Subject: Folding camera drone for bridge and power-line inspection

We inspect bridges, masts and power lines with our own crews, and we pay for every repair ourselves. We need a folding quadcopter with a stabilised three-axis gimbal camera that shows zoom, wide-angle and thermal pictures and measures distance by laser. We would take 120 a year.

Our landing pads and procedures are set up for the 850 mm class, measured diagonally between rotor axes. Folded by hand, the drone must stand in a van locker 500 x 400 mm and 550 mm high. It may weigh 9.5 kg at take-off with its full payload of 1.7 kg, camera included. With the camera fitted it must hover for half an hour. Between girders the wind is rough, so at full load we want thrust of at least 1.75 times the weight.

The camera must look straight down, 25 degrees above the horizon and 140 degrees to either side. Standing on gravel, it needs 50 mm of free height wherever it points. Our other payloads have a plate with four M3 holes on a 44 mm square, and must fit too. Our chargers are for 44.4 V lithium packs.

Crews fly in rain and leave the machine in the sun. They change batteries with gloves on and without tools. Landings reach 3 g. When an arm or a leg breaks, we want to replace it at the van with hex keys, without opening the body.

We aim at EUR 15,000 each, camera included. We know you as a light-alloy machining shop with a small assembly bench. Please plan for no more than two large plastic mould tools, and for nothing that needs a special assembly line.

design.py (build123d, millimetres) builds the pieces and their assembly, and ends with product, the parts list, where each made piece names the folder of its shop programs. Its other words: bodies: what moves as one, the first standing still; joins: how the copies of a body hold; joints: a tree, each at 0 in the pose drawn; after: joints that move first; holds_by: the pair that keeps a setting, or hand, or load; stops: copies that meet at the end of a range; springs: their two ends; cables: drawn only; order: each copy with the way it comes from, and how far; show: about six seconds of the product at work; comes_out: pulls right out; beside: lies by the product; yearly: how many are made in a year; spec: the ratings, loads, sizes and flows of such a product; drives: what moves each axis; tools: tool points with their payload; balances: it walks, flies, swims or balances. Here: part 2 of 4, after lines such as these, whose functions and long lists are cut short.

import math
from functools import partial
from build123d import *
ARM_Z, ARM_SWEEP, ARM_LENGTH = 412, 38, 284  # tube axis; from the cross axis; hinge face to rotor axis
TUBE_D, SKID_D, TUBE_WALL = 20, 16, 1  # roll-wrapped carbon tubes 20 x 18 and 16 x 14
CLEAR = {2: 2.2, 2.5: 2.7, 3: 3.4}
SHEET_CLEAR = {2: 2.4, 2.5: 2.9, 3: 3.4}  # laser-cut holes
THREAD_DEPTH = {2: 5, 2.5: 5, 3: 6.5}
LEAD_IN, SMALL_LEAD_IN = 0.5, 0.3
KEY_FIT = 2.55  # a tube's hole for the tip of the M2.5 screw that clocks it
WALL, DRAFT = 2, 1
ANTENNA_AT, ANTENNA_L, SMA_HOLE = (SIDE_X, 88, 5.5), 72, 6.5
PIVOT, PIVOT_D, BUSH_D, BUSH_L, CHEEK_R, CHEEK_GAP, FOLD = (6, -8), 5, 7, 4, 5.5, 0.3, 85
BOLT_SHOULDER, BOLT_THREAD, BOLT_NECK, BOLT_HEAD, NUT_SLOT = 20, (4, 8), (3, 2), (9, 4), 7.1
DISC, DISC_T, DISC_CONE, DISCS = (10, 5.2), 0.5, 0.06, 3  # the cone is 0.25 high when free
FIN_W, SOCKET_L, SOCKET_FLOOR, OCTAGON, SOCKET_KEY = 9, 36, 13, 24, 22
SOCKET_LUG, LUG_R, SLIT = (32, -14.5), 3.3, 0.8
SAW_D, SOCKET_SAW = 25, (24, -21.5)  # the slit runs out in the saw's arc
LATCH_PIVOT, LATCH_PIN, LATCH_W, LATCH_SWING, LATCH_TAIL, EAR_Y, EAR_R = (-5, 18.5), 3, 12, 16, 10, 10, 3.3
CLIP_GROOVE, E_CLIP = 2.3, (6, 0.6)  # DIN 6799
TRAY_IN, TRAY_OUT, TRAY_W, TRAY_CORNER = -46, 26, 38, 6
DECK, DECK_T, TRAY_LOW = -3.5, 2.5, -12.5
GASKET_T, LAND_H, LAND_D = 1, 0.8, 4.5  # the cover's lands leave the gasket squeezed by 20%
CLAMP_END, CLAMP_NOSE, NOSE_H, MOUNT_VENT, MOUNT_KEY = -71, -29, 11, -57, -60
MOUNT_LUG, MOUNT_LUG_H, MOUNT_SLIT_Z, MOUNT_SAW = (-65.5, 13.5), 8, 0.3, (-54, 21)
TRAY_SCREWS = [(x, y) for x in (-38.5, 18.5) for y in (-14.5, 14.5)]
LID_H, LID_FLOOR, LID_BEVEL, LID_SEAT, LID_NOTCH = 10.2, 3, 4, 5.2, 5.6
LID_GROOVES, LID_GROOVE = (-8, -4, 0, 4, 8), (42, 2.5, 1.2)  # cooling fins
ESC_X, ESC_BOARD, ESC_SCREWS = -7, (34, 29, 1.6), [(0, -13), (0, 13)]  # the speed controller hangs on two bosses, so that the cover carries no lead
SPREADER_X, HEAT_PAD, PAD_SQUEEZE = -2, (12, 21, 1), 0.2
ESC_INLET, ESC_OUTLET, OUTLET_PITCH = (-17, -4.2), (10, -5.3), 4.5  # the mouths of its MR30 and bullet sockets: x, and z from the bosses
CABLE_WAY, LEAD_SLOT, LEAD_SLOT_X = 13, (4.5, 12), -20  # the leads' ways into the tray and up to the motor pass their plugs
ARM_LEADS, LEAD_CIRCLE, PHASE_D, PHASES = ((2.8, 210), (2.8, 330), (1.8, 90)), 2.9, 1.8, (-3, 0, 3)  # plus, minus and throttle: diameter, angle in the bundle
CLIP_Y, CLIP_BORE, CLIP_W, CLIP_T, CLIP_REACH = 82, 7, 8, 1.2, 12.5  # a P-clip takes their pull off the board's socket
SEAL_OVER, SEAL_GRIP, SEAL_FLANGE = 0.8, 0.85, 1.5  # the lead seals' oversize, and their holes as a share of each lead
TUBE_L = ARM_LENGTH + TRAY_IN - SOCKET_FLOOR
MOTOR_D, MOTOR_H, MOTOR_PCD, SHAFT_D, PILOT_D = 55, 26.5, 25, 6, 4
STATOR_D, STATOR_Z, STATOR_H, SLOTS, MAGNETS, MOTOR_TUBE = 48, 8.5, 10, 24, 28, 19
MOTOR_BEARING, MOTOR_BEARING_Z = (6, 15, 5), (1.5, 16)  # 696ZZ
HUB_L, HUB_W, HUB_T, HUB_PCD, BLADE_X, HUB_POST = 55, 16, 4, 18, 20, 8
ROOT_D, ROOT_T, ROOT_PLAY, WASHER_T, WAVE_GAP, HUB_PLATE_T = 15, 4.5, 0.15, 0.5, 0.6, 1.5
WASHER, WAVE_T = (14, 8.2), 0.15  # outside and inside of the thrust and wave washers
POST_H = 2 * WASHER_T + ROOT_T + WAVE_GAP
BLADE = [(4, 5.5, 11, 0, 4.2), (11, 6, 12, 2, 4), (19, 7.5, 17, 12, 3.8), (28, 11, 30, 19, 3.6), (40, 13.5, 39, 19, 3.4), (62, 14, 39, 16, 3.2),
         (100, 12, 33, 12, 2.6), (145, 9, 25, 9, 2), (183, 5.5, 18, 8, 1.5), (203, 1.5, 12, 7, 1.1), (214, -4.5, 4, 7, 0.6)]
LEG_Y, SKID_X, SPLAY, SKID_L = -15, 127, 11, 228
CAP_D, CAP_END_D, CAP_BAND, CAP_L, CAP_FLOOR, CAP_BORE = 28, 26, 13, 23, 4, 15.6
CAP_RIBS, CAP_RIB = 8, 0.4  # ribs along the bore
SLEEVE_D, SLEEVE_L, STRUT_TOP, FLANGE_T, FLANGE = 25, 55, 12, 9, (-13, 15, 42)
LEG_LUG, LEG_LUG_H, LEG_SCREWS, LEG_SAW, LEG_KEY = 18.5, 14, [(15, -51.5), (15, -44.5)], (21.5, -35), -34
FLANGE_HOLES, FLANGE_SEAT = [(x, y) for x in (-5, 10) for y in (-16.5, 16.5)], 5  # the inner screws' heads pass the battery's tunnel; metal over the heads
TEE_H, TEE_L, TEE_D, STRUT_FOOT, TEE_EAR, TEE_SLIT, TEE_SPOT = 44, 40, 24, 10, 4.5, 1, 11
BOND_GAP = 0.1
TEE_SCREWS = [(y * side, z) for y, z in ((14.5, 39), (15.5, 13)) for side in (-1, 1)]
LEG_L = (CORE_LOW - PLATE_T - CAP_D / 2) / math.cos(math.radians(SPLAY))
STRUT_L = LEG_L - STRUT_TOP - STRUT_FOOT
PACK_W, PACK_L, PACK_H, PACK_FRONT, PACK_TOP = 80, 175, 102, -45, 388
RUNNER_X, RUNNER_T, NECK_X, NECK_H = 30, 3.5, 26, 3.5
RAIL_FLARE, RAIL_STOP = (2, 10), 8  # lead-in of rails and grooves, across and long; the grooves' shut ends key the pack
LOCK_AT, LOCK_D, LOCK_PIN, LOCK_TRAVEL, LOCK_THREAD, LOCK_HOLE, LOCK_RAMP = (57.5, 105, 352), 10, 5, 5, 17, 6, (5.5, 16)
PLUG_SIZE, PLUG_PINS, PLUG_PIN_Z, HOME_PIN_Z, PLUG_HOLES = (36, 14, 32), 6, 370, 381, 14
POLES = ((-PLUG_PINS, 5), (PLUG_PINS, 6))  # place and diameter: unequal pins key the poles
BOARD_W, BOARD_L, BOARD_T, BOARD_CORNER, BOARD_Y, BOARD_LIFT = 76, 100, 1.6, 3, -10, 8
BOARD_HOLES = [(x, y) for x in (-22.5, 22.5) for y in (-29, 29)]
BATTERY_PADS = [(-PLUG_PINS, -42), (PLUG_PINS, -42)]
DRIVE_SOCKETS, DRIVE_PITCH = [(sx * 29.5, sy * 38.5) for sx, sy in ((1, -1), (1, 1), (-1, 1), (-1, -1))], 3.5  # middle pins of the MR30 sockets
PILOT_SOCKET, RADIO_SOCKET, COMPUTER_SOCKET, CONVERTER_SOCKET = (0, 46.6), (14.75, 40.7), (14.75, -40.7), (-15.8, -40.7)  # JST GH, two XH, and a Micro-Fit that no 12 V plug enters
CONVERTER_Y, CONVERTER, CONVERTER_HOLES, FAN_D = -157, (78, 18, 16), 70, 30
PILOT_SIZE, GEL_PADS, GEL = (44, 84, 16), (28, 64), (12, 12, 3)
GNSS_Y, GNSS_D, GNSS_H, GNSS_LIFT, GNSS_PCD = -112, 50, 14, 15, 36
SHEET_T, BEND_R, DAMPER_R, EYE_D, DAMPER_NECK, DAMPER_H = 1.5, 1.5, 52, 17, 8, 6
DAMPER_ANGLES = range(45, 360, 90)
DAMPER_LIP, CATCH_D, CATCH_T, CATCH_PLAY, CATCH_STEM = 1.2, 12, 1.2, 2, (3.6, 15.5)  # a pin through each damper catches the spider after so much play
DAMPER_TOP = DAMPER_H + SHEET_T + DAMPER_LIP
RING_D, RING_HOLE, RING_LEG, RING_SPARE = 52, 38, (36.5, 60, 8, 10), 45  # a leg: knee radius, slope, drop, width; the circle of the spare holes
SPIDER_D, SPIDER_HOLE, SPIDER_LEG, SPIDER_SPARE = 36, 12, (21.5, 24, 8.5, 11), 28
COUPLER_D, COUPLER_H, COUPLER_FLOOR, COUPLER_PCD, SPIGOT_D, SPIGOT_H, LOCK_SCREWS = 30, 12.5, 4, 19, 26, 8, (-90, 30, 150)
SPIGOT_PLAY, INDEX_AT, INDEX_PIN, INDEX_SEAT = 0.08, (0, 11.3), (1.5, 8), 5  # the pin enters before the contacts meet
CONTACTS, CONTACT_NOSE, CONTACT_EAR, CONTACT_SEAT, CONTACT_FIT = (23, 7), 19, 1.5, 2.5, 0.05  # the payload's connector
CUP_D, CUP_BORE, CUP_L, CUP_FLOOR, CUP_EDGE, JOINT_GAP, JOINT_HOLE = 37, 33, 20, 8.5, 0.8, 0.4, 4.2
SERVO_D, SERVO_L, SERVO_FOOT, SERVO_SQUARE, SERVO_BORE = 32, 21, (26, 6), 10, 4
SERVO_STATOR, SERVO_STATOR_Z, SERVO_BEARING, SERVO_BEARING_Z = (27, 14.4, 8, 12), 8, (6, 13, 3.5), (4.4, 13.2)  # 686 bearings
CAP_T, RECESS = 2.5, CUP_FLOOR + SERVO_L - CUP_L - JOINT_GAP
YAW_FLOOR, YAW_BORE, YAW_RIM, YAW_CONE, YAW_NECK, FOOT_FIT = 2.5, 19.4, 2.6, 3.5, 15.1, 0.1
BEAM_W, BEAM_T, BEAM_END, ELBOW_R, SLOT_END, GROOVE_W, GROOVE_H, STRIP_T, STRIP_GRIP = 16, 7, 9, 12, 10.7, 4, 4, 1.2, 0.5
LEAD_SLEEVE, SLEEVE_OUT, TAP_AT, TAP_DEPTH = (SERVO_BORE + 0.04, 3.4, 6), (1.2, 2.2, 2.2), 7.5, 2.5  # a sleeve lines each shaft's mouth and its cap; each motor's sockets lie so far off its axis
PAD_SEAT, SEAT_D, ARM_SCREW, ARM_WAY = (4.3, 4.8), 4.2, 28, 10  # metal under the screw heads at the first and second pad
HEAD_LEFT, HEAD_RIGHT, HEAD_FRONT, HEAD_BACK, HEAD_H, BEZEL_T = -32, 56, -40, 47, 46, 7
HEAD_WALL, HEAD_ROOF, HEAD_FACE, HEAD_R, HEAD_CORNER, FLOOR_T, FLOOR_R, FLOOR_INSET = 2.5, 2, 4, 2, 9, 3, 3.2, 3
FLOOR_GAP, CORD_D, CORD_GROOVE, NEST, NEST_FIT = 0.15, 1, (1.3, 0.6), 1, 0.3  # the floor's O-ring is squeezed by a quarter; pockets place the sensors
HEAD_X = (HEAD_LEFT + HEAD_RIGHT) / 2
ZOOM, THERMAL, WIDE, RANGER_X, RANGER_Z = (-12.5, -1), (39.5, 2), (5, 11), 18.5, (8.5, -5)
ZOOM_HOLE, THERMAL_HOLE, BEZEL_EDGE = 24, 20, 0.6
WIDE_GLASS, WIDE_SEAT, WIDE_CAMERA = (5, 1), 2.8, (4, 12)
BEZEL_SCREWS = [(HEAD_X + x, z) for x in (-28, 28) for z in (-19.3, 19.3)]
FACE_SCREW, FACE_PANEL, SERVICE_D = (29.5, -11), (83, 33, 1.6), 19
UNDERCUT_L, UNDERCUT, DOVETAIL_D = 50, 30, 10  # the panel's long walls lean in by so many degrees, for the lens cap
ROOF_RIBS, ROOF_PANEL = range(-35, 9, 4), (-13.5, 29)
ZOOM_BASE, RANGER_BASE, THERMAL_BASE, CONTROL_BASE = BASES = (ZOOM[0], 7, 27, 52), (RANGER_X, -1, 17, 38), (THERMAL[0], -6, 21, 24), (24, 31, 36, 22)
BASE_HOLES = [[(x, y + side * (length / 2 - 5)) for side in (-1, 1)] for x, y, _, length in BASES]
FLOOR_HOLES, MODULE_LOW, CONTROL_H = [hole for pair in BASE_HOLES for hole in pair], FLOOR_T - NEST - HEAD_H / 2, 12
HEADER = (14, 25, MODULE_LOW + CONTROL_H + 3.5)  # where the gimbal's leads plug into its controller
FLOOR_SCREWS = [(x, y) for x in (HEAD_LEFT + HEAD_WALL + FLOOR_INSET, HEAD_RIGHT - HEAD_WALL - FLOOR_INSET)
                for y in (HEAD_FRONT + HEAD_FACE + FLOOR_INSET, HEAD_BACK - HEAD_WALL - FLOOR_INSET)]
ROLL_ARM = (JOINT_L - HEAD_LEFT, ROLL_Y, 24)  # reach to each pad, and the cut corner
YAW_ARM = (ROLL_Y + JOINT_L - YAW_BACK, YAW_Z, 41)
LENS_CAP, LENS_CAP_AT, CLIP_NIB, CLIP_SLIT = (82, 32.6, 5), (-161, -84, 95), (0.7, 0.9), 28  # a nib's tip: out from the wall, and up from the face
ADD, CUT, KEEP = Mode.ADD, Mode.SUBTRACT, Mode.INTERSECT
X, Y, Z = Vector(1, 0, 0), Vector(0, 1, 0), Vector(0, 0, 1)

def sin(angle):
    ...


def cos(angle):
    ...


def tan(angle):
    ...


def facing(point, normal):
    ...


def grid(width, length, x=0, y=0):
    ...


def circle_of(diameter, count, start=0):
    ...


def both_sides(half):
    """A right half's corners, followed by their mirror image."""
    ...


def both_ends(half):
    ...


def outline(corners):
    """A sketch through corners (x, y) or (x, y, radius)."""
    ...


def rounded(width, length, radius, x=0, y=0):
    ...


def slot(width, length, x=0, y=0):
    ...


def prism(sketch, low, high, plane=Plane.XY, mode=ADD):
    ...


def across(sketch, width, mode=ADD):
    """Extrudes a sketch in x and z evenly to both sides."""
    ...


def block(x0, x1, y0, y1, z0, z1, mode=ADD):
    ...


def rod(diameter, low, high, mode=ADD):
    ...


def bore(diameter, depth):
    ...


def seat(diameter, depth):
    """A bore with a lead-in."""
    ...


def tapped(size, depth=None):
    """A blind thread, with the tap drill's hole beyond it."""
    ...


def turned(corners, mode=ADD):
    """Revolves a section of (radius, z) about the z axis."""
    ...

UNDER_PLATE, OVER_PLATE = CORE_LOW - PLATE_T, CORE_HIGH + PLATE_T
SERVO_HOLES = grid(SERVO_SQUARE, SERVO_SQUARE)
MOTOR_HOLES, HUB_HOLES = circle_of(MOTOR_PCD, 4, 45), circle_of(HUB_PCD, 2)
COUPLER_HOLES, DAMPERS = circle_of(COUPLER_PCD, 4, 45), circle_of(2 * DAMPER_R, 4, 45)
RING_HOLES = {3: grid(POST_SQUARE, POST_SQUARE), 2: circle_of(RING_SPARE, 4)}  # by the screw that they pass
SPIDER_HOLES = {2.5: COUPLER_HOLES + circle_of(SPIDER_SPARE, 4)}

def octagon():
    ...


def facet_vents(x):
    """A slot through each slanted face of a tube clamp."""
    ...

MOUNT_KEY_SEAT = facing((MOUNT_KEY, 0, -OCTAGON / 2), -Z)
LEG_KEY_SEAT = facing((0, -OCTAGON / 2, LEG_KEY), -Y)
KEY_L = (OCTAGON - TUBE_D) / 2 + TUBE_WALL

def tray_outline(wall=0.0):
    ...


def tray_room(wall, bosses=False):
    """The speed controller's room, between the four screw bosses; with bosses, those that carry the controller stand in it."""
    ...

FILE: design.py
def make_motor_mount():
    (lx, ly), flat = MOUNT_LUG, OCTAGON / 2
    with BuildPart() as mount:
        prism(octagon(), CLAMP_END, CLAMP_NOSE, Plane.YZ)
        across(outline([(CLAMP_NOSE, flat - NOSE_H), (CLAMP_NOSE, flat), (CLAMP_NOSE - NOSE_H * tan(30), flat)]), OCTAGON, CUT)
        prism(tray_outline(), TRAY_LOW, DECK)
        lug = [(CLAMP_END, -flat), (lx - 2.5, -ly - LUG_R, 3), (lx + 2.5, -ly - LUG_R, 3), (lx + 5.5, -flat, 3.2), (lx + 9, -flat)]
        prism(outline(both_ends(lug)), -MOUNT_LUG_H / 2, MOUNT_LUG_H / 2)
        with Locations(facing((CLAMP_END, 0, 0), -X)):
            seat(TUBE_D, TRAY_IN - CLAMP_END)
            bore(CABLE_WAY, TRAY_IN - CLAMP_END + 6)
        prism(tray_room(WALL, bosses=True), TRAY_LOW, DECK - DECK_T, mode=CUT)
        prism(rounded(10, CABLE_WAY + 1, 3.2, TRAY_IN + WALL + 5), TRAY_LOW, 4.5, mode=CUT)  # the leads come down from the tube
        prism(slot(*LEAD_SLOT, LEAD_SLOT_X), DECK - DECK_T, DECK, mode=CUT)  # phase leads
        facet_vents(MOUNT_VENT)
        for side in (-1, 1):
            prism(slot(60, SAW_D, MOUNT_SAW[0] + SAW_D / 2 - 30, side * MOUNT_SAW[1]), MOUNT_SLIT_Z, MOUNT_SLIT_Z + SLIT, mode=CUT)
            with Locations((lx, side * ly, MOUNT_LUG_H / 2)):
                rod(5, 0, flat, CUT)
                bore(CLEAR[2.5], MOUNT_LUG_H / 2 - MOUNT_SLIT_Z)
                bore(2.5, MOUNT_LUG_H)
        with Locations(*[(x, y, DECK) for x, y in MOTOR_HOLES]):
            bore(CLEAR[3], DECK_T)
        with Locations(*[facing((x, y, TRAY_LOW), -Z) for x, y in TRAY_SCREWS]):
            tapped(2.5)
        with Locations(*[facing((x, y, TRAY_LOW), -Z) for x, y in ESC_SCREWS]):
            tapped(2)
        with Locations(MOUNT_KEY_SEAT):
            bore(2.5, KEY_L)
    return mount.part


def make_mount_gasket():
    with BuildPart() as gasket:
        prism(tray_outline(), 0, GASKET_T)
        prism(tray_room(WALL), 0, GASKET_T, mode=CUT)
        with Locations(*TRAY_SCREWS):
            rod(LAND_D + 0.5, 0, GASKET_T, CUT)
    return gasket.part


def lead_place(angle, radius=LEAD_CIRCLE):
    return radius * cos(angle), radius * sin(angle)


def make_lead_seal():
    """Seals and grips the three leads where they leave the tube for the tray, and stays on them when the drive comes off; z = 0 is its flange's back"""
    nose, land = (CABLE_WAY + SEAL_OVER) / 2, SEAL_FLANGE + WALL
    with BuildPart() as seal:
        turned([(0, 0), (nose + 1.6, 0), (nose + 1.6, SEAL_FLANGE), (nose, SEAL_FLANGE), (nose, land - 1), (nose - 0.7, land), (0, land)])
        for diameter, angle in ARM_LEADS:
            with Locations(lead_place(angle)):
                rod(round(SEAL_GRIP * diameter, 1), 0, land, CUT)
    return seal.part


def make_phase_seal():
    """Shuts the deck's slot round the motor's leads; z = 0 is its flange's back"""
    (width, length), land = LEAD_SLOT, SEAL_FLANGE + DECK_T
    nose = slot(width + SEAL_OVER, length + SEAL_OVER)
    with BuildPart() as seal:
        prism(slot(width + 1.3, length + 2.5), 0, SEAL_FLANGE)
        prism(nose, SEAL_FLANGE, land)
        chamfer(seal.edges().group_by(Axis.Z)[-1], 0.6)
        with Locations(*[(0, y) for y in PHASES]):
            rod(round(SEAL_GRIP * PHASE_D, 1), 0, land, CUT)
    return seal.part


def make_mount_cover():
    """z = 0 is its joint face."""
    length, width, depth = LID_GROOVE
    with BuildPart() as cover:
        prism(tray_outline(), LID_BEVEL - LID_H, 0)
        loft([Pos(Z=LID_BEVEL - LID_H) * tray_outline(), Pos(Z=-LID_H) * tray_outline(LID_BEVEL)], ruled=True)
        prism(tray_room(2 * WALL), LID_FLOOR - LID_H, 0, mode=CUT)
        for x, y in TRAY_SCREWS:
            prism(slot(LID_NOTCH, LID_NOTCH + 10, x, y + math.copysign(5, y)), -LID_H, -LID_SEAT, mode=CUT)
        with Locations(*TRAY_SCREWS):
            rod(LAND_D, 0, LAND_H)
            rod(CLEAR[2.5], -LID_SEAT, LAND_H, CUT)
        for y in LID_GROOVES:
            prism(slot(length, width, (TRAY_IN + TRAY_OUT) / 2, y), -LID_H, depth - LID_H, mode=CUT)
    return cover.part


def make_tube(diameter, length):
    with BuildPart() as tube:
        rod(diameter, 0, length)
        rod(diameter - 2 * TUBE_WALL, 0, length, CUT)
    return tube.part


def keyed_tube(length, keys):
    """keys: the direction of each hole, and its place along the tube."""
    with BuildPart() as tube:
        add(make_tube(TUBE_D, length))
        with Locations(*[facing(side * TUBE_D / 2 + Z * z, side) for side, z in keys]):
            bore(KEY_FIT, 2 * TUBE_WALL)
    return tube.part


def make_arm_tube():
    """x is up. Both holes are drilled in one jig, which sets the rotor's axis upright."""
    return keyed_tube(TUBE_L, [(X, SOCKET_KEY - SOCKET_FLOOR), (-X, ARM_LENGTH + MOUNT_KEY - SOCKET_FLOOR)])


def make_leg_strut():
    return keyed_tube(STRUT_L, [(-Y, LEG_L + LEG_KEY - STRUT_FOOT)])


def make_speed_controller():
    """z = 0 is the face that lies on the bosses. Its sockets sit on the side toward the cover, open endways, and are reached with that off."""
    (length, width, board), (inlet, inlet_z), (outlet, outlet_z) = ESC_BOARD, ESC_INLET, ESC_OUTLET
    low = LID_FLOOR - LID_H - LAND_H + HEAT_PAD[2] - PAD_SQUEEZE
    with BuildPart() as esc:
        prism(rounded(length, width, 2, ESC_X), -board, 0)
        prism(rounded(*HEAT_PAD[:2], 1, SPREADER_X), low, -board)  # switches and heat spreader
        with Locations(*[facing((ESC_X - length / 2, y, 2.9), X) for y in (-9, 9)]):
            rod(6, 0, 11)  # capacitors
        block(inlet, inlet + 8, -6.5, 6.5, 2 * inlet_z + board, -board)
        block(outlet - 5, outlet, -7, 7, low, -board)
        for x, z, pitch, way_out in ((inlet, inlet_z, DRIVE_PITCH, -X), (outlet, outlet_z, OUTLET_PITCH, X)):
            with Locations(*[facing((x, pin * pitch, z), way_out) for pin in (-1, 0, 1)]):
                bore(3, 3)
        with Locations(*ESC_SCREWS):
            rod(CLEAR[2], -board, 0, CUT)
    return esc.part


# ---- Motor, a bought unit: z from its mounting face; its inside
def make_motor_base():
    with BuildPart() as base:
        turned([(0, 0), (25, 0), (MOTOR_D / 2 - 0.5, 1.5), (MOTOR_D / 2 - 0.5, 4.4), (25.5, 4.4), (25.5, 4), (MOTOR_TUBE / 2, 4), (MOTOR_TUBE / 2, 21), (0, 21)])
        rod(MOTOR_BEARING[1] - 2, 0, 21, CUT)
        rod(MOTOR_BEARING[1], 0, MOTOR_BEARING_Z[0] + MOTOR_BEARING[2], CUT)
        rod(MOTOR_BEARING[1], MOTOR_BEARING_Z[1], 21, CUT)
        for angle in range(0, 360, 90):  # air windows; the leads leave by one
            prism(slot(7, 16, -LEAD_SLOT_X).moved(Rot(Z=angle)), 0, 4, mode=CUT)
        with PolarLocations(MOTOR_D / 2 - 1.5, 12, 15):
            block(-2, 2, -3.5, 3.5, 1.8, 3.2, CUT)
        with Locations(*MOTOR_HOLES):
            rod(3, 0, 4, CUT)
    return base.part


def make_stator(diameter, hole, height, slots):
    tooth, yoke = diameter / 20, hole / 2 + diameter / 10
    with BuildPart() as stator:
        with BuildSketch():
            Circle(diameter / 2)
            Circle(diameter / 2 - 1, mode=CUT)
            with PolarLocations(diameter / 2, slots, 180 / slots):
                Rectangle(4, 1.4, mode=CUT)
            Circle(yoke)
            with PolarLocations((yoke + diameter / 2) / 2 - 0.5, slots):
                Rectangle(diameter / 2 - yoke + 0.4, tooth * 0.8)
            Circle(hole / 2, mode=CUT)
        extrude(amount=height)
    return stator.part


def make_windings(diameter, hole, height, slots):
    """A coil on each tooth, and the ring of wire that links them."""
    tooth, yoke = diameter / 20, hole / 2 + diameter / 10
    inner, outer, over = yoke + 0.3, diameter / 2 - 1.4, height / 5
    with BuildPart() as windings:
        with BuildSketch(Plane.XY.offset(-over)):
            with PolarLocations(0, slots):
                add(outline(both_ends([(inner, -inner * tan(165 / slots)), (outer, -outer * tan(160 / slots))])))
        extrude(amount=height + 2 * over)
        with PolarLocations(diameter / 3, slots):
            block(-diameter / 4, diameter / 4, -tooth * 0.4, tooth * 0.4, 0, height, CUT)
        turned([(inner + 0.5, -over - 0.2), (inner + 2, -over - 0.2), (inner + 2, -over / 2), (inner + 0.5, -over / 2)])
    return windings.part


def make_magnet_ring(diameter, stator, low, high, poles, grooves=()):
    """The steel can with its magnets, across an air gap of 0.3."""
    gap, can = stator / 2 + 0.3, diameter / 2 - diameter / 40
    with BuildPart() as ring:
        rod(diameter, low, high)
        rod(2 * can, low, high, CUT)
        for z in grooves:
            turned([(diameter / 2 - 0.3, z), (diameter / 2, z - 0.3), (diameter / 2, z + 0.3)], CUT)
        with PolarLocations(0, poles):
            block(gap, can + 0.1, -2.4 * gap / poles, 2.4 * gap / poles, low + (high - low) / 7, high - (high - low) / 7)
    return ring.part


def make_motor_bell():
    rim = MOTOR_D / 2
    with BuildPart() as bell:
        turned([(SHAFT_D / 2, 21), (4.2, 21), (4.2, 21.8), (13, 21.8), (15, 23), (rim - 1.4, 23), (rim - 1.4, 22), (rim, 22), (rim, 24), (rim - 1.2, 25),
                (14, 25.6), (13, MOTOR_H), (SHAFT_D / 2, MOTOR_H)])
        for angle in range(0, 360, 45):  # the spokes are the motor's fan
            prism(outline([(16, -3.5, 1.5), (24.5, -7, 1.5), (24.5, 7, 1.5), (16, 3.5, 1.5)]).moved(Rot(Z=angle)), 22.5, MOTOR_H, mode=CUT)
        with PolarLocations(rim - 1, 8):
            block(-3, 3, -3.5, 3.5, 22.4, 23.6, CUT)
        with Locations(*[(x, y, MOTOR_H) for x, y in HUB_HOLES]):
            bore(3, 4.7)
    return bell.part


def make_motor_shaft():
    with BuildPart() as shaft:
        rod(SHAFT_D, 0.3, MOTOR_H)
        rod(8.6, 0.8, MOTOR_BEARING_Z[0])  # clip
        rod(PILOT_D, MOTOR_H, MOTOR_H + 3)
    return shaft.part


def make_bearing(inside, outside, width):
    """Rings, shields and the balls between them, as one."""
    a, b, ring = inside / 2 + 0.02, outside / 2, (outside - inside) / 8
    with BuildPart() as bearing:
        turned([(a, 0), (a + ring, 0), (a + ring, width / 8), (b - ring, width / 8), (b - ring, 0), (b, 0),
                (b, width), (b - ring, width), (b - ring, width * 7 / 8), (a + ring, width * 7 / 8), (a + ring, width), (a, width)])
    return bearing.part


# ---- Propeller
def make_propeller_hub():
    with BuildPart() as hub:
        prism(outline(both_sides(both_ends([(6, -HUB_W / 2 - 3, 10), (14, -HUB_W / 2, 10), (HUB_L / 2, -HUB_W / 2, 7.5)]))), 0, HUB_T)
        with Locations(*circle_of(2 * BLADE_X, 2)):
            rod(HUB_POST, HUB_T, HUB_T + POST_H)
            rod(3, 0, HUB_T + POST_H, CUT)
        chamfer([e for e in hub.edges().group_by(Axis.Z)[-1] if e.radius > 2], SMALL_LEAD_IN)
        with Locations(facing((0, 0, 0), -Z)):
            seat(PILOT_D + 0.05, HUB_T)
        with Locations(*HUB_HOLES):
            rod(CLEAR[3], 0, HUB_T, CUT)
    return hub.part


def make_hub_plate():
    with BuildPart() as plate:
        prism(slot(HUB_L, ROOT_D), 0, HUB_PLATE_T)
        prism(slot(24, 6.5), 0, HUB_PLATE_T, mode=CUT)  # the key reaches the hub's screws
        with Locations(*circle_of(2 * BLADE_X, 2)):
            rod(CLEAR[3], 0, HUB_PLATE_T, CUT)
    return plate.part


def blade_section(x, lead, chord, angle, thickness, spin):
    def point(along, up):
        ahead = lead - along * chord
        return x, spin * (ahead * cos(angle) - up * sin(angle)), ROOT_T / 2 + ahead * sin(angle) + up * cos(angle)

    camber = min(angle, 8) / 8 * chord * 0.04
    stations = [(0.05, 0.3), (0.18, 0.47), (0.35, 0.5), (0.6, 0.4), (0.85, 0.2)]
    sides = [Edge.make_spline([point(0, 0), *[point(a, 4 * camber * a * (1 - a) + way * t * thickness) for a, t in stations], point(1, 0)]) for way in (1, -1)]
    return Face(Wire(sides))


def make_blade(spin):
    with BuildPart() as blade:
        loft([blade_section(*row, spin) for row in BLADE])
        block(-ROOT_D, ROOT_D / 2 + 1, -ROOT_D, ROOT_D, ROOT_T, 2 * ROOT_T, CUT)
        rod(ROOT_D, 0, ROOT_T)
        rod(HUB_POST + ROOT_PLAY, 0, ROOT_T, CUT)
    return blade.part


# ---- Landing gear
def make_leg_socket():
    back, front, width = FLANGE
    r, jaw = SLEEVE_D / 2, FIN_W / 2
    with BuildPart() as socket:
        with BuildSketch(Plane.XY.offset(-SLEEVE_L)) as sleeve:
            Circle(r)
            add(rounded(LEG_LUG, FIN_W, 1, LEG_LUG / 2))
            fillet([v for v in sleeve.vertices() if abs(abs(v.Y) - jaw) < 0.01 and v.X < r], 5.5)
        extrude(amount=SLEEVE_L - FLANGE_T)
        block(r + 0.3, LEG_LUG, -r, r, LEG_LUG_H - SLEEVE_L, -FLANGE_T, CUT)
        prism(rounded(front - back, width, 4, (front + back) / 2), -FLANGE_T, FLANGE_T)
        split(bisect_by=Plane.XY.rotated((0, SPLAY, 0)), keep=Keep.BOTTOM)
        with Locations(facing((0, 0, -SLEEVE_L), -Z)):
            seat(TUBE_D, SLEEVE_L - STRUT_TOP)
        across(slot(SAW_D, 60, LEG_SAW[0], LEG_SAW[1] + SAW_D / 2 - 30), SLIT, CUT)
        with Locations(*[facing((x, -jaw, z), -Y) for x, z in LEG_SCREWS]):
            rod(5, 0, r, CUT)
            bore(CLEAR[2.5], jaw)
            bore(2.5, r + jaw)
        with Locations(LEG_KEY_SEAT):
            rod(6, 0, r, CUT)
            bore(2.5, KEY_L)
        with Locations(*[Rot(Y=SPLAY) * Pos(x, y) for x, y in FLANGE_HOLES]):
            bore(CLEAR[3], 2 * FLANGE_T)
            rod(6.2, -2 * FLANGE_T, -FLANGE_SEAT, CUT)  # the screws go in from below
    return socket.part


TEE_HEADS = [facing((TEE_SPOT, 0, 0), X), *[facing((TEE_EAR, y, z), X) for y, z in TEE_SCREWS]]
TEE_NUTS = [facing((-TEE_SPOT, 0, 0), -X), *[facing((1.5 - TEE_EAR, y, z), -X) for y, z in TEE_SCREWS]]


def make_skid_tee():
    """Closed under the skid and slit above it, so that four bolts squeeze both tubes. The strut is bonded too, square to its key hole, since a clamp of plastic creeps."""
    (top_y, top_z), (low_y, low_z) = TEE_SCREWS[1], TEE_SCREWS[3]
    web = [(TEE_L / 2, 0), (TEE_L / 2, low_z + 3, 4), (low_y - 2, low_z + 8, 6), (top_y - 1, top_z - 7, 6), (top_y + 4, top_z - 3, 3), (top_y + 4, TEE_H, 4)]
    with BuildPart() as tee:
        rod(SLEEVE_D, 0, TEE_H)
        with Locations(facing((0, 0, 0), Y)):
            rod(TEE_D, -TEE_L / 2, TEE_L / 2)
        prism(outline(both_sides(web)), -TEE_EAR, TEE_EAR, Plane.YZ)
        with Locations(facing((0, 0, 0), X)):
            rod(9, -SLEEVE_D / 2 - 0.2, SLEEVE_D / 2 + 0.2)  # the cross bolt's boss
        block(-TEE_SLIT / 2, TEE_SLIT / 2, -TEE_L, TEE_L, 0, TEE_H, CUT)
        with Locations((0, 0, TEE_H)):
            seat(TUBE_D + BOND_GAP, TEE_H - STRUT_FOOT)
        for side in (-1, 1):
            with Locations(facing((0, side * TEE_L / 2, 0), Y * side)):
                seat(SKID_D, TEE_L / 2)
        with Locations(*TEE_HEADS):
            bore(3, SLEEVE_D)
            rod(6.2, 0, SLEEVE_D, CUT)
        for place in TEE_NUTS:
            prism(outline(circle_of(5.3 / cos(30), 6)), 0, SLEEVE_D, Plane(place), CUT)
    return tee.part


def make_skid():
    with BuildPart() as skid:
        add(make_tube(SKID_D, SKID_L))
        with Locations(facing((SKID_D / 2, 0, SKID_L / 2), X)):
            bore(3, SKID_D)
    return skid.part


def make_skid_cap():
    """z = 0 is its mouth."""
    hole, band, end = CAP_BORE / 2, CAP_D / 2, CAP_END_D / 2
    with BuildPart() as cap:
        turned([(hole, LEAD_IN), (hole + LEAD_IN, 0), (band, 0, 1), (band, CAP_BAND, 0.6), (end, CAP_BAND + 1), (end, CAP_L, 1.5), (0, CAP_L), (0, CAP_L - CAP_FLOOR), (hole, CAP_L - CAP_FLOOR)])
        with PolarLocations(hole + 1 - CAP_RIB, CAP_RIBS):
            rod(2, 0.2, CAP_L - CAP_FLOOR)
    return cap.part


# ---- Battery and avionics
def make_battery():
    """z = 0 is its top, y = 0 its front."""
    roof, side, (flare, run), lock_z = -RUNNER_T - NECK_H, PACK_W / 2, RAIL_FLARE, LOCK_AT[2] - PACK_TOP
    half = [(side - 6, -PACK_H), (side, 6 - PACK_H), (side, roof), (RUNNER_X, roof), (RUNNER_X, 0)]
    groove = [(0, roof - flare), (run, roof), (PACK_L - RAIL_STOP, roof), (PACK_L - RAIL_STOP, -RUNNER_T), (run, -RUNNER_T), (0, flare - RUNNER_T)]
    with BuildPart() as pack:
        prism(outline(both_sides(half)), -PACK_L, 0, Plane.XZ)
        for low, high in ((-side, -NECK_X), (NECK_X, side)):
            prism(outline(groove), low, high, Plane.YZ, CUT)
        prism(outline([(side - LOCK_RAMP[0], 0), (side, 0), (side, LOCK_RAMP[1])]), lock_z - LOCK_HOLE, lock_z + LOCK_HOLE, mode=CUT)  # pushes the lock's pin back
        prism(rounded(60, 36, 6, 0, PACK_L), -44, -34)  # handle
        prism(rounded(46, 12, 3, 0, PACK_L + 6), -44, -34, mode=CUT)
        with Locations(*[facing((x, PACK_L, -62), Y) for x in (-12, -4, 4, 12)]):
            bore(3, 1)  # charge lamps
        for x, diameter in POLES:
            with Locations(facing((x, 0, PLUG_PIN_Z - PACK_TOP), -Y)):
                seat(diameter + 0.1, 12)
        with Locations(facing((side, LOCK_AT[1] - PACK_FRONT, lock_z), X)):
            seat(LOCK_HOLE, LOCK_TRAVEL + 1)
    return pack.part


def make_battery_plug():
    width, length, height = PLUG_SIZE
    with BuildPart() as plug:
        prism(rounded(width, length, 2), -height, 0)
        for x, diameter in POLES:
            with Locations(facing((x, length / 2, PLUG_PIN_Z - UNDER_PLATE), Y)):
                rod(diameter, 0, 10)
        with Locations(facing((0, length / 2, HOME_PIN_Z - UNDER_PLATE), Y)):  # sprung; it meets the pack only in the last millimetre, where the lock drops in
            bore(4, 1)
            rod(2, -1, 0)
        block(-4, 4, -length / 2, 3 - length / 2, HOME_PIN_Z - UNDER_PLATE - 2, HOME_PIN_Z - UNDER_PLATE + 2, CUT)  # that pin's socket
        with Locations((-PLUG_HOLES, 0), (PLUG_HOLES, 0)):
            bore(3, THREAD_DEPTH[3])
    return plug.part


def make_lock_body():
    with BuildPart() as body:
        rod(LOCK_D, -LOCK_THREAD, 0)
        prism(outline(circle_of(13 / cos(30), 6)), 0, 6)
        rod(LOCK_PIN + 0.06, -LOCK_THREAD, 6, CUT)
    return body.part


def make_lock_pin():
    tip, r = -LOCK_THREAD - LOCK_TRAVEL, LOCK_PIN / 2
    with BuildPart() as pin:
        turned([(0, tip), (r - LEAD_IN, tip), (r, tip + LEAD_IN), (r, 6.3), (6.5, 6.3), (6.5, 13, 4), (10.5, 18.5, 1.5), (10.5, 22.5, 3), (6, 26.3, 6), (0, 26.3)])
    return pin.part


def make_lead_clip():
    """A P-clip, screwed shut; the leads run along y."""
    with BuildPart() as clip:
        prism(rounded(CLIP_REACH + CLIP_W / 2 + 1, CLIP_W, 1, (CLIP_REACH + CLIP_W / 2 - 1) / 2), 0, 2 * CLIP_T)
        with Locations(facing((0, 0, CLIP_BORE / 2 + CLIP_T), Y)):
            rod(CLIP_BORE + 2 * CLIP_T - 0.1, -CLIP_W / 2, CLIP_W / 2)
            rod(CLIP_BORE, -CLIP_W / 2, CLIP_W / 2, CUT)
        with Locations((CLIP_REACH, 0)):
            rod(CLEAR[3], 0, 2 * CLIP_T, CUT)
    return clip.part


def make_power_board():
    with BuildPart() as board:
        prism(rounded(BOARD_W, BOARD_L, BOARD_CORNER), 0, BOARD_T)
        with Locations(*BOARD_HOLES):
            rod(3.2, 0, BOARD_T, CUT)
        with Locations(*BATTERY_PADS):
            rod(4.4, 0, BOARD_T, CUT)
        with Locations((CONVERTER_SOCKET[0], CONVERTER_SOCKET[1] - 4.3)):
            rod(3, 0, BOARD_T, CUT)  # the Micro-Fit's peg
    return board.part


def make_finned_case(size, holes):
    """A cased board with its own fan: z = 0 is the face that it is screwed by."""
    width, length, height = size
    with BuildPart() as case:
        prism(rounded(width, length, 3), 0, height)
        with GridLocations(5, 1, int(width / 5) - 2, 1):
            block(-1.5, 1.5, -length / 2, length / 2, height - 4, height, CUT)
        rod(FAN_D, height - 6, height, CUT)
        rod(FAN_D / 2.5, height - 6, height - 0.5)
        with PolarLocations(FAN_D / 3, 7):
            block(-FAN_D / 7, FAN_D / 7, -0.5, 0.5, height - 5, height - 1)
        for side in (-1, 1):  # sockets
            for x in (-14, 0, 14):
                block(x - 4, x + 4, side * length / 2, side * (length / 2 - 3), 5, 9, CUT)
            block(side * width / 2, side * (width / 2 - 3), -4, 4, 5, 9, CUT)
        with Locations(*grid(*holes)):
            rod(3, 0, 5, CUT)
    return case.part


def make_gimbal_converter():
    """z = 0 is the face that it is screwed by."""
    width, length, height = CONVERTER
    with BuildPart() as case:
        prism(rounded(width, length, 2), 0, height)
        with Locations(*[(side * x, 0) for x in range(10, 36, 5) for side in (-1, 1)]):
            block(-1.5, 1.5, -length / 2, length / 2, height - 4, height, CUT)
        with Locations(*circle_of(CONVERTER_HOLES, 2)):
            rod(3, 0, 5, CUT)
    return case.part


def make_flight_controller():
    width, length, height = PILOT_SIZE
    with BuildPart() as pilot:
        prism(rounded(width, length, 4), 0, height - 4)
        prism(rounded(36, 36, 4), height - 4, height)  # damped inertial unit
        with Locations(*[(x, side * y, height - 4) for x in (-13, 0, 13) for y in (25, 34) for side in (-1, 1)]):
            block(-5, 5, -2, 2, -4, 0, CUT)  # JST GH sockets
    return pilot.part


def make_gnss_receiver():
    with BuildPart() as receiver:
        turned([(0, 0), (GNSS_D / 2, 0), (GNSS_D / 2, GNSS_H - 4, 4), (GNSS_D / 2 - 8, GNSS_H, 6), (0, GNSS_H)])
        with Locations(*circle_of(GNSS_PCD, 3, 90)):
            rod(3, 0, 5, CUT)
    return receiver.part


def make_antenna():
    """z = 0 is the outside of the wall that its SMA bulkhead is nutted to."""
    with BuildPart() as antenna:
        turned([(0, -8), (3.2, -8), (3.2, 0), (4.2, 0), (4.2, 3), (3.2, 3), (3.2, 10), (4.5, 10), (4.5, 20), (3.8, 23), (3, ANTENNA_L, 2.5), (0, ANTENNA_L)])
    return antenna.part


def make_pad(size):
    with BuildPart() as pad:
        prism(rounded(size[0], size[1], 1), 0, size[2])
    return pad.part


# ---- Gimbal
def damper_plate(diameter, hole, leg, holes):
    """A disc with four legs, each bent down and level again to its damper's eye; z = 0 is the disc's underside."""
    knee, slope, drop, width = leg
    ankle, shift, inner, outer = knee + drop / tan(slope), SHEET_T * tan(slope / 2), BEND_R, BEND_R + SHEET_T
    side = [(0, 0), (knee, 0, inner), (ankle, -drop, outer), (DAMPER_R, -drop), (DAMPER_R, SHEET_T - drop),
            (ankle + shift, SHEET_T - drop, inner), (knee + shift, SHEET_T, outer), (0, SHEET_T)]
    with BuildPart() as plate:
        rod(diameter, 0, SHEET_T)
        for angle in DAMPER_ANGLES:
            prism(outline(side), -width / 2, width / 2, Plane.XZ.rotated((0, 0, angle)))
        with Locations(*DAMPERS):
            rod(EYE_D, -drop, SHEET_T - drop)
            rod(DAMPER_NECK, -drop, SHEET_T - drop, CUT)
        rod(hole, 0, SHEET_T, CUT)
        for screw, points in holes.items():
            with Locations(*points):
                rod(SHEET_CLEAR[screw], 0, SHEET_T, CUT)
    return plate.part


def make_damper_ring():
    return damper_plate(RING_D, RING_HOLE, RING_LEG, RING_HOLES)


def make_damper_spider():
    return damper_plate(SPIDER_D, SPIDER_HOLE, SPIDER_LEG, SPIDER_HOLES)


def make_damper():
    """A hollow ball with a lip behind each eye; z = 0 is the top of the lower eye. Its upper lip grips the catch pin, and the lower runs free of it."""
    neck, top, low = DAMPER_NECK / 2, DAMPER_H + SHEET_T, -SHEET_T - DAMPER_LIP
    with BuildPart() as damper:
        turned([(2.5, low), (5.5, low, 0.6), (5.5, -SHEET_T), (neck, -SHEET_T), (neck, 0), (7, 0, 2), (7, DAMPER_H, 2), (neck, DAMPER_H), (neck, top), (6, top),
                (6, DAMPER_TOP), (1.4, DAMPER_TOP), (1.4, top), (2.5, top)])
    return damper.part


CATCH_LOW = -SHEET_T - DAMPER_LIP - CATCH_PLAY


def make_catch_pin():
    """Its head and its cap are wider than the eyes, so that the payload hangs on metal if a damper tears."""
    with BuildPart() as pin:
        turned([(0, CATCH_LOW - CATCH_T), (CATCH_D / 2, CATCH_LOW - CATCH_T, 0.6), (CATCH_D / 2, CATCH_LOW), (1.5, CATCH_LOW), (1.5, DAMPER_TOP + 5), (0, DAMPER_TOP + 5)])
    return pin.part


def make_catch_cap():
    stem, height = CATCH_STEM[0] / 2, CATCH_STEM[1]
    with BuildPart() as cap:
        turned([(0, 0), (CATCH_D / 2 + 0.5, 0), (CATCH_D / 2, 4, 2), (stem, 7), (stem, height, 1), (0, height)])
        rod(3, 0, 5.5, CUT)
    return cap.part


def radial(radius, z):
    return [facing((radius * cos(a), radius * sin(a), z), (cos(a), sin(a), 0)) for a in LOCK_SCREWS]

def make_gimbal_coupler():
    r, floor = COUPLER_D / 2, COUPLER_H - COUPLER_FLOOR
    with BuildPart() as coupler:
        turned([(0, 0), (r - 0.4, 0), (r, 0.4), (r, COUPLER_H), (0, COUPLER_H)])
        with Locations(facing((0, 0, 0), -Z)):
            seat(SPIGOT_D, floor)
        prism(slot(CONTACT_NOSE, CONTACTS[1]), floor, COUPLER_H, mode=CUT)  # the payload's socket, which the spider holds down by its ears
        prism(slot(*CONTACTS), COUPLER_H - CONTACT_EAR, COUPLER_H, mode=CUT)
        with Locations((*INDEX_AT, COUPLER_H)):
            bore(INDEX_PIN[0] + 0.1, COUPLER_FLOOR)
        with Locations(*[(x, y, COUPLER_H) for x, y in COUPLER_HOLES]):
            bore(2.5, COUPLER_FLOOR)
        with Locations(*radial(r, SPIGOT_H / 2)):
            bore(CLEAR[2.5], 4)
    return coupler.part


SPIGOT_TOP, CONTACT_FACE = YAW_NECK + SPIGOT_H, SPIGOT_H + 0.3


def contact_places():
    """Two each for plus and minus, the CAN pair, and the coaxial contact."""
    return [(-4, 1.4), (-4, -1.4), (4, 1.4), (4, -1.4), (-6.6, 0), (6.6, 0), (0, 0)]


def make_payload_socket():
    """In the coupler's coordinates"""
    (length, width), face = [size - 2 * CONTACT_FIT for size in CONTACTS], CONTACT_FACE + 0.2
    with BuildPart() as socket:
        prism(slot(CONTACT_NOSE - 2 * CONTACT_FIT, width), face, COUPLER_H)
        prism(slot(length, width), COUPLER_H - CONTACT_EAR, COUPLER_H)
        with Locations(*contact_places()):
            rod(1.4, CONTACT_FACE, face)  # sprung pins
    return socket.part


def make_payload_plug():
    """In the coupler's coordinates"""
    with BuildPart() as plug:
        prism(slot(*[size - 2 * CONTACT_FIT for size in CONTACTS]), SPIGOT_H - CONTACT_SEAT, CONTACT_FACE - 0.1)
        with Locations(*contact_places()):
            rod(2.2, CONTACT_FACE - 0.1, CONTACT_FACE)  # pads
    return plug.part


def lead_slot(reach=TAP_AT, width=JOINT_HOLE):
    """From a motor's bore out to its sockets, along x."""
    return slot(reach + width, width, reach / 2)


def make_yaw_housing():
    r, neck, spigot, top = CUP_D / 2, COUPLER_D / 2, (SPIGOT_D - SPIGOT_PLAY) / 2, SPIGOT_TOP
    with BuildPart() as housing:
        turned([(0, 0), (r, 0), (r, YAW_RIM), (neck, YAW_RIM + YAW_CONE), (neck, YAW_NECK), (spigot, YAW_NECK), (spigot, top - LEAD_IN), (spigot - LEAD_IN, top), (0, top)])
        with Locations(facing((0, 0, 0), -Z)):
            seat(CUP_BORE, RECESS - SERVO_FOOT[1])
            bore(SERVO_FOOT[0] + FOOT_FIT, RECESS)
        with Locations((0, 0, top)):
            seat(YAW_BORE, top - RECESS - YAW_FLOOR)
        prism(slot(*CONTACTS), top - CONTACT_SEAT, top, mode=CUT)
        with Locations((*INDEX_AT, top)):
            bore(INDEX_PIN[0], INDEX_SEAT)
        with Locations(*SERVO_HOLES):
            rod(CLEAR[2], RECESS, RECESS + YAW_FLOOR, CUT)
        prism(lead_slot().moved(Rot(Z=-90)), RECESS, RECESS + YAW_FLOOR, mode=CUT)
        with Locations(*radial(spigot, YAW_NECK + SPIGOT_H / 2)):
            bore(2.5, 4)
    return housing.part


def cup_slot():
    return rounded(40, BEAM_W + 0.2, 1.7, 20 - SLOT_END)


def make_motor_cup():
    """z = 0 is its closed end, where an arm lies in its slot."""
    r = CUP_D / 2
    with BuildPart() as cup:
        turned([(JOINT_HOLE / 2, 0), (r - CUP_EDGE, 0), (r, CUP_EDGE), (r, CUP_L), (JOINT_HOLE / 2, CUP_L)])
        with Locations((0, 0, CUP_L)):
            seat(CUP_BORE, CUP_L - CUP_FLOOR)
        prism(cup_slot(), 0, BEAM_T, mode=CUT)
        with Locations(*SERVO_HOLES):
            rod(CLEAR[2], BEAM_T, CUP_FLOOR, CUT)
        prism(lead_slot(), BEAM_T, CUP_FLOOR, mode=CUT)
    return cup.part


def make_motor_cap():
    r, length = CUP_D / 2, RECESS + CAP_T
    with BuildPart() as cap:
        turned([(JOINT_HOLE / 2, 0), (r, 0), (r, length - LEAD_IN), (r - LEAD_IN, length), (JOINT_HOLE / 2, length)])
        with Locations(facing((0, 0, 0), -Z)):
            seat(CUP_BORE, RECESS)
        with Locations(*SERVO_HOLES):
            rod(CLEAR[2], RECESS, length, CUT)
    return cap.part


def beam_band(size, out, deep, start=-BEAM_END):
    """The strip of an arm's side that lies between two depths under its outer edge."""
    reach, rise, corner = size

    def edge(depth):
        shift = depth * tan(22.5)
        return [(start, rise - depth), (reach - corner - shift, rise - depth, ELBOW_R - depth), (reach - depth, rise - corner - shift, ELBOW_R - depth), (reach - depth, start)]

    return outline(edge(deep) + edge(out)[::-1])


def beam_pads(size):
    """The seats of an arm's screw heads: at the first pad on its inside, at the second on its outside."""
    return (Plane((0, size[1] - PAD_SEAT[0], 0), X, -Y).location, Plane((size[0] - BEAM_T + PAD_SEAT[1], 0, 0), Y, X).location)


def gimbal_arm(size):
    """An elbow in x and y with a pad on each axis, and the lead's groove round its outside."""
    with BuildPart() as arm:
        prism(beam_band(size, 0, BEAM_T), -BEAM_W / 2, BEAM_W / 2)
        prism(beam_band(size, -1, GROOVE_H, -BEAM_END - 1), -GROOVE_W / 2, GROOVE_W / 2, mode=CUT)
        with Locations(*beam_pads(size)):
            with Locations(*SERVO_HOLES):
                bore(CLEAR[2], BEAM_T)
                rod(SEAT_D, 0, BEAM_T, CUT)
        prism(lead_slot(ARM_WAY, GROOVE_W), size[0] - BEAM_T, size[0], Plane.YZ, CUT)
    return arm.part


def make_yaw_arm():
    with BuildPart() as arm:
        add(gimbal_arm(YAW_ARM))
        with Locations(facing((YAW_ARM[0] - BEAM_T, ARM_SCREW, 0), -X)):
            bore(2, BEAM_T - GROOVE_H)
    return arm.part


def make_roll_arm():
    return gimbal_arm(ROLL_ARM)


def cable_strip(size):
    """A rubber strip over the leads, squeezed into an arm's groove and tacked with silicone, so that it peels out"""
    with BuildPart() as strip:
        prism(beam_band(size, 0, STRIP_T), -(GROOVE_W + STRIP_GRIP) / 2, (GROOVE_W + STRIP_GRIP) / 2)
        block(-BEAM_END, CUP_D / 2 + 0.3, size[1] - BEAM_T, size[1], -BEAM_W, BEAM_W, CUT)
    return strip.part


def make_yaw_strip():
    return cable_strip(YAW_ARM)


def make_roll_strip():
    return cable_strip(ROLL_ARM)


def make_servo_base():
    """Gimbal motor, a bought unit: z from its base to its rotor's face; its inside"""
    (foot, rim), plate, tube, top = SERVO_FOOT, SERVO_BEARING_Z[0], SERVO_BEARING[1] / 2, SERVO_BEARING_Z[1] + SERVO_BEARING[2]
    with BuildPart() as base:
        turned([(3.2, 0), (foot / 2, 0), (foot / 2, rim), (foot / 2 - 0.8, rim), (foot / 2 - 0.8, plate), (SERVO_STATOR[1] / 2, plate), (SERVO_STATOR[1] / 2, top),
                (tube, top), (tube, plate), (5.5, plate), (5.5, plate - 0.4), (3.2, plate - 0.4)])
        block(TAP_AT - 1.5, TAP_AT + 1.5, -2.3, 2.3, 0, TAP_DEPTH, CUT)  # the bus's two sockets, in and out
        with Locations(*SERVO_HOLES):
            rod(2, 0, plate, CUT)
    return base.part


def make_servo_board():
    low = SERVO_BEARING_Z[0]
    with BuildPart() as board:
        rod(SERVO_FOOT[0] - 2, low, low + 0.8)
        rod(SERVO_STATOR[1] + 0.4, low, low + 0.8, CUT)
        with PolarLocations(9.7, 3):
            block(-2, 2, -2, 2, low + 0.8, low + 1.6)  # encoder, driver and processor
    return board.part


def make_servo_rotor():
    shoulder, plate = SERVO_BEARING_Z[1] + SERVO_BEARING[2], SERVO_L - 2
    with BuildPart() as rotor:
        turned([(SERVO_BORE / 2, 0.5), (3, 0.5), (3, shoulder), (3.7, shoulder), (3.7, shoulder + 0.5), (9, shoulder + 0.5), (10, plate), (SERVO_D / 2, plate),
                (SERVO_D / 2, SERVO_L), (SERVO_BORE / 2, SERVO_L)])
        with Locations(*[(x, y, SERVO_L) for x, y in SERVO_HOLES]):
            bore(2, 3.8)
    return rotor.part


# ---- Camera head: from the gimbal's centre
def head_room(corner, radius, gap=0.0):
    left, right, front, back = HEAD_LEFT + HEAD_WALL + gap, HEAD_RIGHT - HEAD_WALL - gap, HEAD_FRONT + HEAD_FACE + gap, HEAD_BACK - HEAD_WALL - gap
    if not corner:
        return outline([(left, front, radius), (right, front, radius), (right, back, radius), (left, back, radius)])
    points = [(left + corner, front), (right - corner, front), (right, front + corner), (right, back - corner),
              (right - corner, back), (left + corner, back), (left, back - corner), (left, front + corner)]
    return outline([(*p, radius) for p in points])


def on_face(point, y):
    return facing((point[0], y, point[1]), -Y)


def make_camera_housing():
    top = HEAD_H / 2
    with BuildPart() as housing:
        prism(outline([(HEAD_LEFT, HEAD_FRONT), (HEAD_RIGHT, HEAD_FRONT), (HEAD_RIGHT, HEAD_BACK, 5), (HEAD_LEFT, HEAD_BACK, 5)]), -top, top)
        rims = housing.edges().group_by(Axis.Z)
        fillet([e for e in rims[0] + rims[-1] if e.center().Y > HEAD_FRONT + 1], HEAD_R)
        prism(head_room(HEAD_CORNER, 5.2), -top, top - HEAD_ROOF, mode=CUT)
        prism(head_room(0, FLOOR_R), -top, FLOOR_T - top, mode=CUT)
        loft([Pos(Z=-top) * head_room(0, FLOOR_R + SMALL_LEAD_IN, -SMALL_LEAD_IN), Pos(Z=SMALL_LEAD_IN - top) * head_room(0, FLOOR_R)], ruled=True, mode=CUT)
        with Locations(*[facing((x, y, FLOOR_T - top), -Z) for x, y in FLOOR_SCREWS]):
            tapped(2, 4)
        for y in ROOF_RIBS:  # cooling ribs over the zoom block
            prism(slot(ROOF_PANEL[1], 2.5, ROOF_PANEL[0], y), top - 0.5, top, mode=CUT)
        for point, diameter in ((ZOOM, ZOOM_HOLE), (THERMAL, THERMAL_HOLE), (WIDE, 5), *[((RANGER_X, z), 10) for z in RANGER_Z]):
            with Locations(on_face(point, HEAD_FRONT)):
                bore(diameter, HEAD_FACE + HEAD_CORNER)
        with Locations(*[on_face(point, HEAD_FRONT) for point in (*BEZEL_SCREWS, FACE_SCREW)]):
            bore(2, 2 * HEAD_FACE)
        with Locations(JOINT_FACE):
            bore(JOINT_HOLE, HEAD_WALL)
            with Locations(*SERVO_HOLES):
                bore(CLEAR[2], HEAD_WALL)
        with Locations(facing((HEAD_RIGHT, 0, 0), X)):
            bore(SERVICE_D, HEAD_WALL)  # the key reaches the pitch motor's screws
    return housing.part


JOINT_FACE = Plane((HEAD_LEFT + HEAD_WALL, 0, 0), Y, X).location
BEZEL_FRONT = HEAD_FRONT - BEZEL_T
WINDOWS = [(ZOOM, 26, 23, 19), (THERMAL, 23, 17, 15.5), *[((RANGER_X, z), 0, 10.5, 8) for z in RANGER_Z]]  # place; hood, seat and aperture across
HOOD_DEPTH, SEAT_DEPTH, GLASS_T, BEZEL_SEAT = 3, 5, 1.5, 3.6


def undercut():
    return rounded(UNDERCUT_L, FACE_PANEL[1] + 2 * FACE_PANEL[2] * tan(UNDERCUT), DOVETAIL_D / 2, HEAD_X)


def make_camera_bezel():
    width, height, depth = FACE_PANEL
    face = Plane.XZ.offset(-BEZEL_FRONT)
    with BuildPart() as bezel:
        prism(rounded(HEAD_RIGHT - HEAD_LEFT, HEAD_H, HEAD_R, HEAD_X), -BEZEL_T, 0, face)
        chamfer(bezel.edges().group_by(Axis.Y)[0], BEZEL_EDGE)
        prism(slot(width, height, HEAD_X), -depth, 0, face, CUT)
        extrude(face.offset(-depth) * undercut(), amount=depth, dir=face.z_dir, taper=UNDERCUT, mode=CUT)
        prism(slot(12.5, RANGER_Z[0] - RANGER_Z[1] + 12.5, RANGER_X, sum(RANGER_Z) / 2), -HOOD_DEPTH, 0, face, CUT)
        for point, hood, glass, aperture in WINDOWS:
            with Locations(on_face(point, BEZEL_FRONT)):
                bore(hood or glass, HOOD_DEPTH)
                bore(glass, SEAT_DEPTH)
                bore(aperture, BEZEL_T)
        with Locations(on_face(WIDE, BEZEL_FRONT)):
            bore(WIDE_GLASS[0], WIDE_SEAT)
            bore(WIDE_CAMERA[0], BEZEL_T)
        with Locations(*[on_face(point, BEZEL_FRONT) for point in (*BEZEL_SCREWS, FACE_SCREW)]):
            bore(4, BEZEL_SEAT)
            bore(CLEAR[2], BEZEL_T)
    return bezel.part


def floor_edge(gap):
    return head_room(0, FLOOR_R - gap, gap)


def base_outline(base, fit=0.0):
    x, y, width, length = base
    return rounded(width + fit, length + fit, 2 + fit / 2, x, y)


def make_camera_floor():
    """The sensors' common bench: they are plugged, aimed at one target and screwed tight before it goes into the housing."""
    width, depth = CORD_GROOVE
    with BuildPart() as floor:
        prism(floor_edge(FLOOR_GAP), 0, FLOOR_T)
        prism(floor_edge(0) - floor_edge(FLOOR_GAP + depth), (FLOOR_T - width) / 2, (FLOOR_T + width) / 2, mode=CUT)
        for base in BASES:
            prism(base_outline(base, NEST_FIT), FLOOR_T - NEST, FLOOR_T, mode=CUT)
        with Locations(*FLOOR_SCREWS, *FLOOR_HOLES):
            rod(CLEAR[2], 0, FLOOR_T, CUT)
    return floor.part


def make_floor_seal():
    """An O-ring, as it lies in the floor's groove"""
    inner = FLOOR_GAP + CORD_GROOVE[1]
    with BuildPart() as seal:
        prism(floor_edge(inner - CORD_D) - floor_edge(inner), (FLOOR_T - CORD_D) / 2, (FLOOR_T + CORD_D) / 2)
        fillet(seal.edges().filter_by(Axis.Z, reverse=True), 0.48 * CORD_D)
    return seal.part


def sensor(base, top, barrels):
    """A bought module on the head's floor, with its lens barrels (x, z, diameter, front)"""
    front = base[1] - base[3] / 2
    with BuildPart() as module:
        prism(base_outline(base), MODULE_LOW, top)
        for x, z, diameter, tip in barrels:
            with Locations(on_face((x, z), front)):
                rod(diameter, 0, front - tip)
                with Locations((0, 0, front - tip)):
                    bore(diameter * 0.8, 1)
                    bore(diameter * 0.5, 2)
        with Locations(*BASE_HOLES[BASES.index(base)]):
            rod(2, MODULE_LOW, MODULE_LOW + 4, CUT)
    return module.part


def make_zoom_block():
    return sensor(ZOOM_BASE, 15, [(*ZOOM, 22, -32)])


def make_rangefinder():
    return sensor(RANGER_BASE, 15, [(RANGER_X, z, 10, -35.5) for z in RANGER_Z])


def make_thermal_core():
    return sensor(THERMAL_BASE, 13, [(*THERMAL, 15, -33)])


def make_gimbal_controller():
    x, y, z = HEADER
    with BuildPart() as controller:
        add(sensor(CONTROL_BASE, MODULE_LOW + CONTROL_H, []))
        block(x - 5, x, y - 3, y + 3, MODULE_LOW + CONTROL_H, z + 3)  # sockets for bus and video
    return controller.part


def make_lens_cap():
    (length, width, height), (out, rise), wall = LENS_CAP, CLIP_NIB, 1.5
    half, rib = width / 2, [(11.3, 9), (11.3, 0, 8), (18.3, -7, 6.5), (18.3, -15.5), (19.8, -15.5), (19.8, -6.4, 8), (12.8, 0.6, 6.5), (12.8, 9)]
    with BuildPart() as cap:
        prism(slot(length, width), 0, height - 1)
        prism(slot(length - 2 * wall, width - 2 * wall), wall, height, mode=CUT)
        prism(outline(rib), wall, height - 1)
        for x, side in ((4, 1), (-12, -1)):  # finger clips; each springs a chamfered nib under the wall of the bezel's sunk panel
            block(x - CLIP_SLIT / 2, x + CLIP_SLIT / 2, side * (half - wall - 0.9), side * (half - wall), 0, wall, CUT)
            prism(outline([(side * half, 0), (side * (half + out), rise), (side * half, rise + out)]), x - 3, x + 3, Plane.YZ)
            block(x - 3, x + 3, side * (half - 3), side * (half - 1), 2.2, height)
            block(x - 5, x + 5, side * (half - 8), side * (half - 2.5), 2.2, height)
            block(x - 3, x + 3, side * (half - 5), side * (half - 3.5), height, 2 * height)
    return cap.part


# ---- Standard parts
def make_ring(outside, inside, height):
    with BuildPart() as ring:
        rod(outside, 0, height)
        if inside:
            rod(inside, 0, height, CUT)
    return ring.part


def make_wave_washer():
    """Three waves, at its working height."""
    wave = (WAVE_GAP - WAVE_T) / 2
    rims = [Edge.make_spline([(d / 2 * cos(a), d / 2 * sin(a), wave + wave * cos(3 * a)) for a in range(0, 360, 10)], periodic=True) for d in WASHER]
    with BuildPart() as washer:
        extrude(Face.make_surface_from_curves(*rims), amount=WAVE_T, dir=Z)
    return washer.part


def make_pin(diameter, length):
    with BuildPart() as pin:
        rod(diameter, 0, length)
        chamfer(pin.edges().filter_by(GeomType.CIRCLE), diameter / 10)
    return pin.part


def make_hinge_pin():
    """A shoulder screw; z = 0 is the underside of its head."""
    (head, height), (neck, relief), (size, length) = BOLT_HEAD, BOLT_NECK, BOLT_THREAD
    with BuildPart() as pin:
        turned([(0, height), (head / 2 - 0.5, height), (head / 2, height - 0.5), (head / 2, 0), (PIVOT_D / 2, 0), (PIVOT_D / 2, -BOLT_SHOULDER), (neck / 2, -BOLT_SHOULDER),
                (neck / 2, -BOLT_SHOULDER - relief), (size / 2, -BOLT_SHOULDER - relief), (size / 2, -BOLT_SHOULDER - length), (0, -BOLT_SHOULDER - length)])
        prism(outline(circle_of(2.5 / cos(30), 6)), height / 2, height, mode=CUT)
    return pin.part


def make_lock_nut():
    """ISO10511 M4"""
    with BuildPart() as nut:
        add(make_hexagon(7, 4, 3.2))
        turned([(2, 3.2), (3.3, 3.2), (3.3, 4.4), (2.8, 5), (2, 5)])
    return nut.part


def make_disc_spring():
    """Pressed to its working height."""
    outside, inside = DISC[0] / 2, DISC[1] / 2
    with BuildPart() as disc:
        turned([(outside, 0), (outside, DISC_T), (inside, DISC_T + DISC_CONE), (inside, DISC_CONE)])
    return disc.part


def make_latch_pin():
    """Headed, and grooved for an E-clip; z = 0 is the underside of its head."""
    r, groove, grip = LATCH_PIN / 2, CLIP_GROOVE / 2, -2 * EAR_Y - 0.05
    behind = grip - E_CLIP[1] - 0.05
    with BuildPart() as pin:
        turned([(0, 1), (r + 1, 1), (r + 1, 0), (r, 0), (r, grip), (groove, grip), (groove, behind), (r, behind), (r, behind - 0.7), (r - 0.3, behind - 1), (0, behind - 1)])
    return pin.part


def make_e_clip():
    """Open toward x."""
    diameter, thickness = E_CLIP
    with BuildPart() as clip:
        add(make_ring(diameter, CLIP_GROOVE, thickness))
        block(0, diameter, -0.42 * CLIP_GROOVE, 0.42 * CLIP_GROOVE, 0, thickness, CUT)
    return clip.part


def make_hexagon(flats, inside, height):
    with BuildPart() as nut:
        prism(outline(circle_of(flats / cos(30), 6)), 0, height)
        rod(inside, 0, height, CUT)
    return nut.part


def make_standoff(length):
    """M3, 5.5 across flats, tapped right through."""
    flats = 5.5
    with BuildPart() as standoff:
        rod(1.18 * flats, 0, length)
        chamfer(standoff.edges().filter_by(GeomType.CIRCLE), 0.08 * flats)
        prism(outline(circle_of(flats / cos(30), 6, 30)), 0, length, mode=KEEP)
        rod(3, 0, length, CUT)
    return standoff.part


def make_plug(hole, wall, inside=0):
    """A grommet or blanking plug: z = 0 is the outside of its wall."""
    r = hole / 2
    with BuildPart() as plug:
        turned([(inside / 2, 1), (r + 1.5, 1, 0.5), (r + 1.5, 0), (r, 0), (r, -wall), (r + 0.8, -wall), (r + 0.8, -wall - 0.4), (r - 0.3, -wall - 1.5), (inside / 2, -wall - 1.5)])
    return plug.part
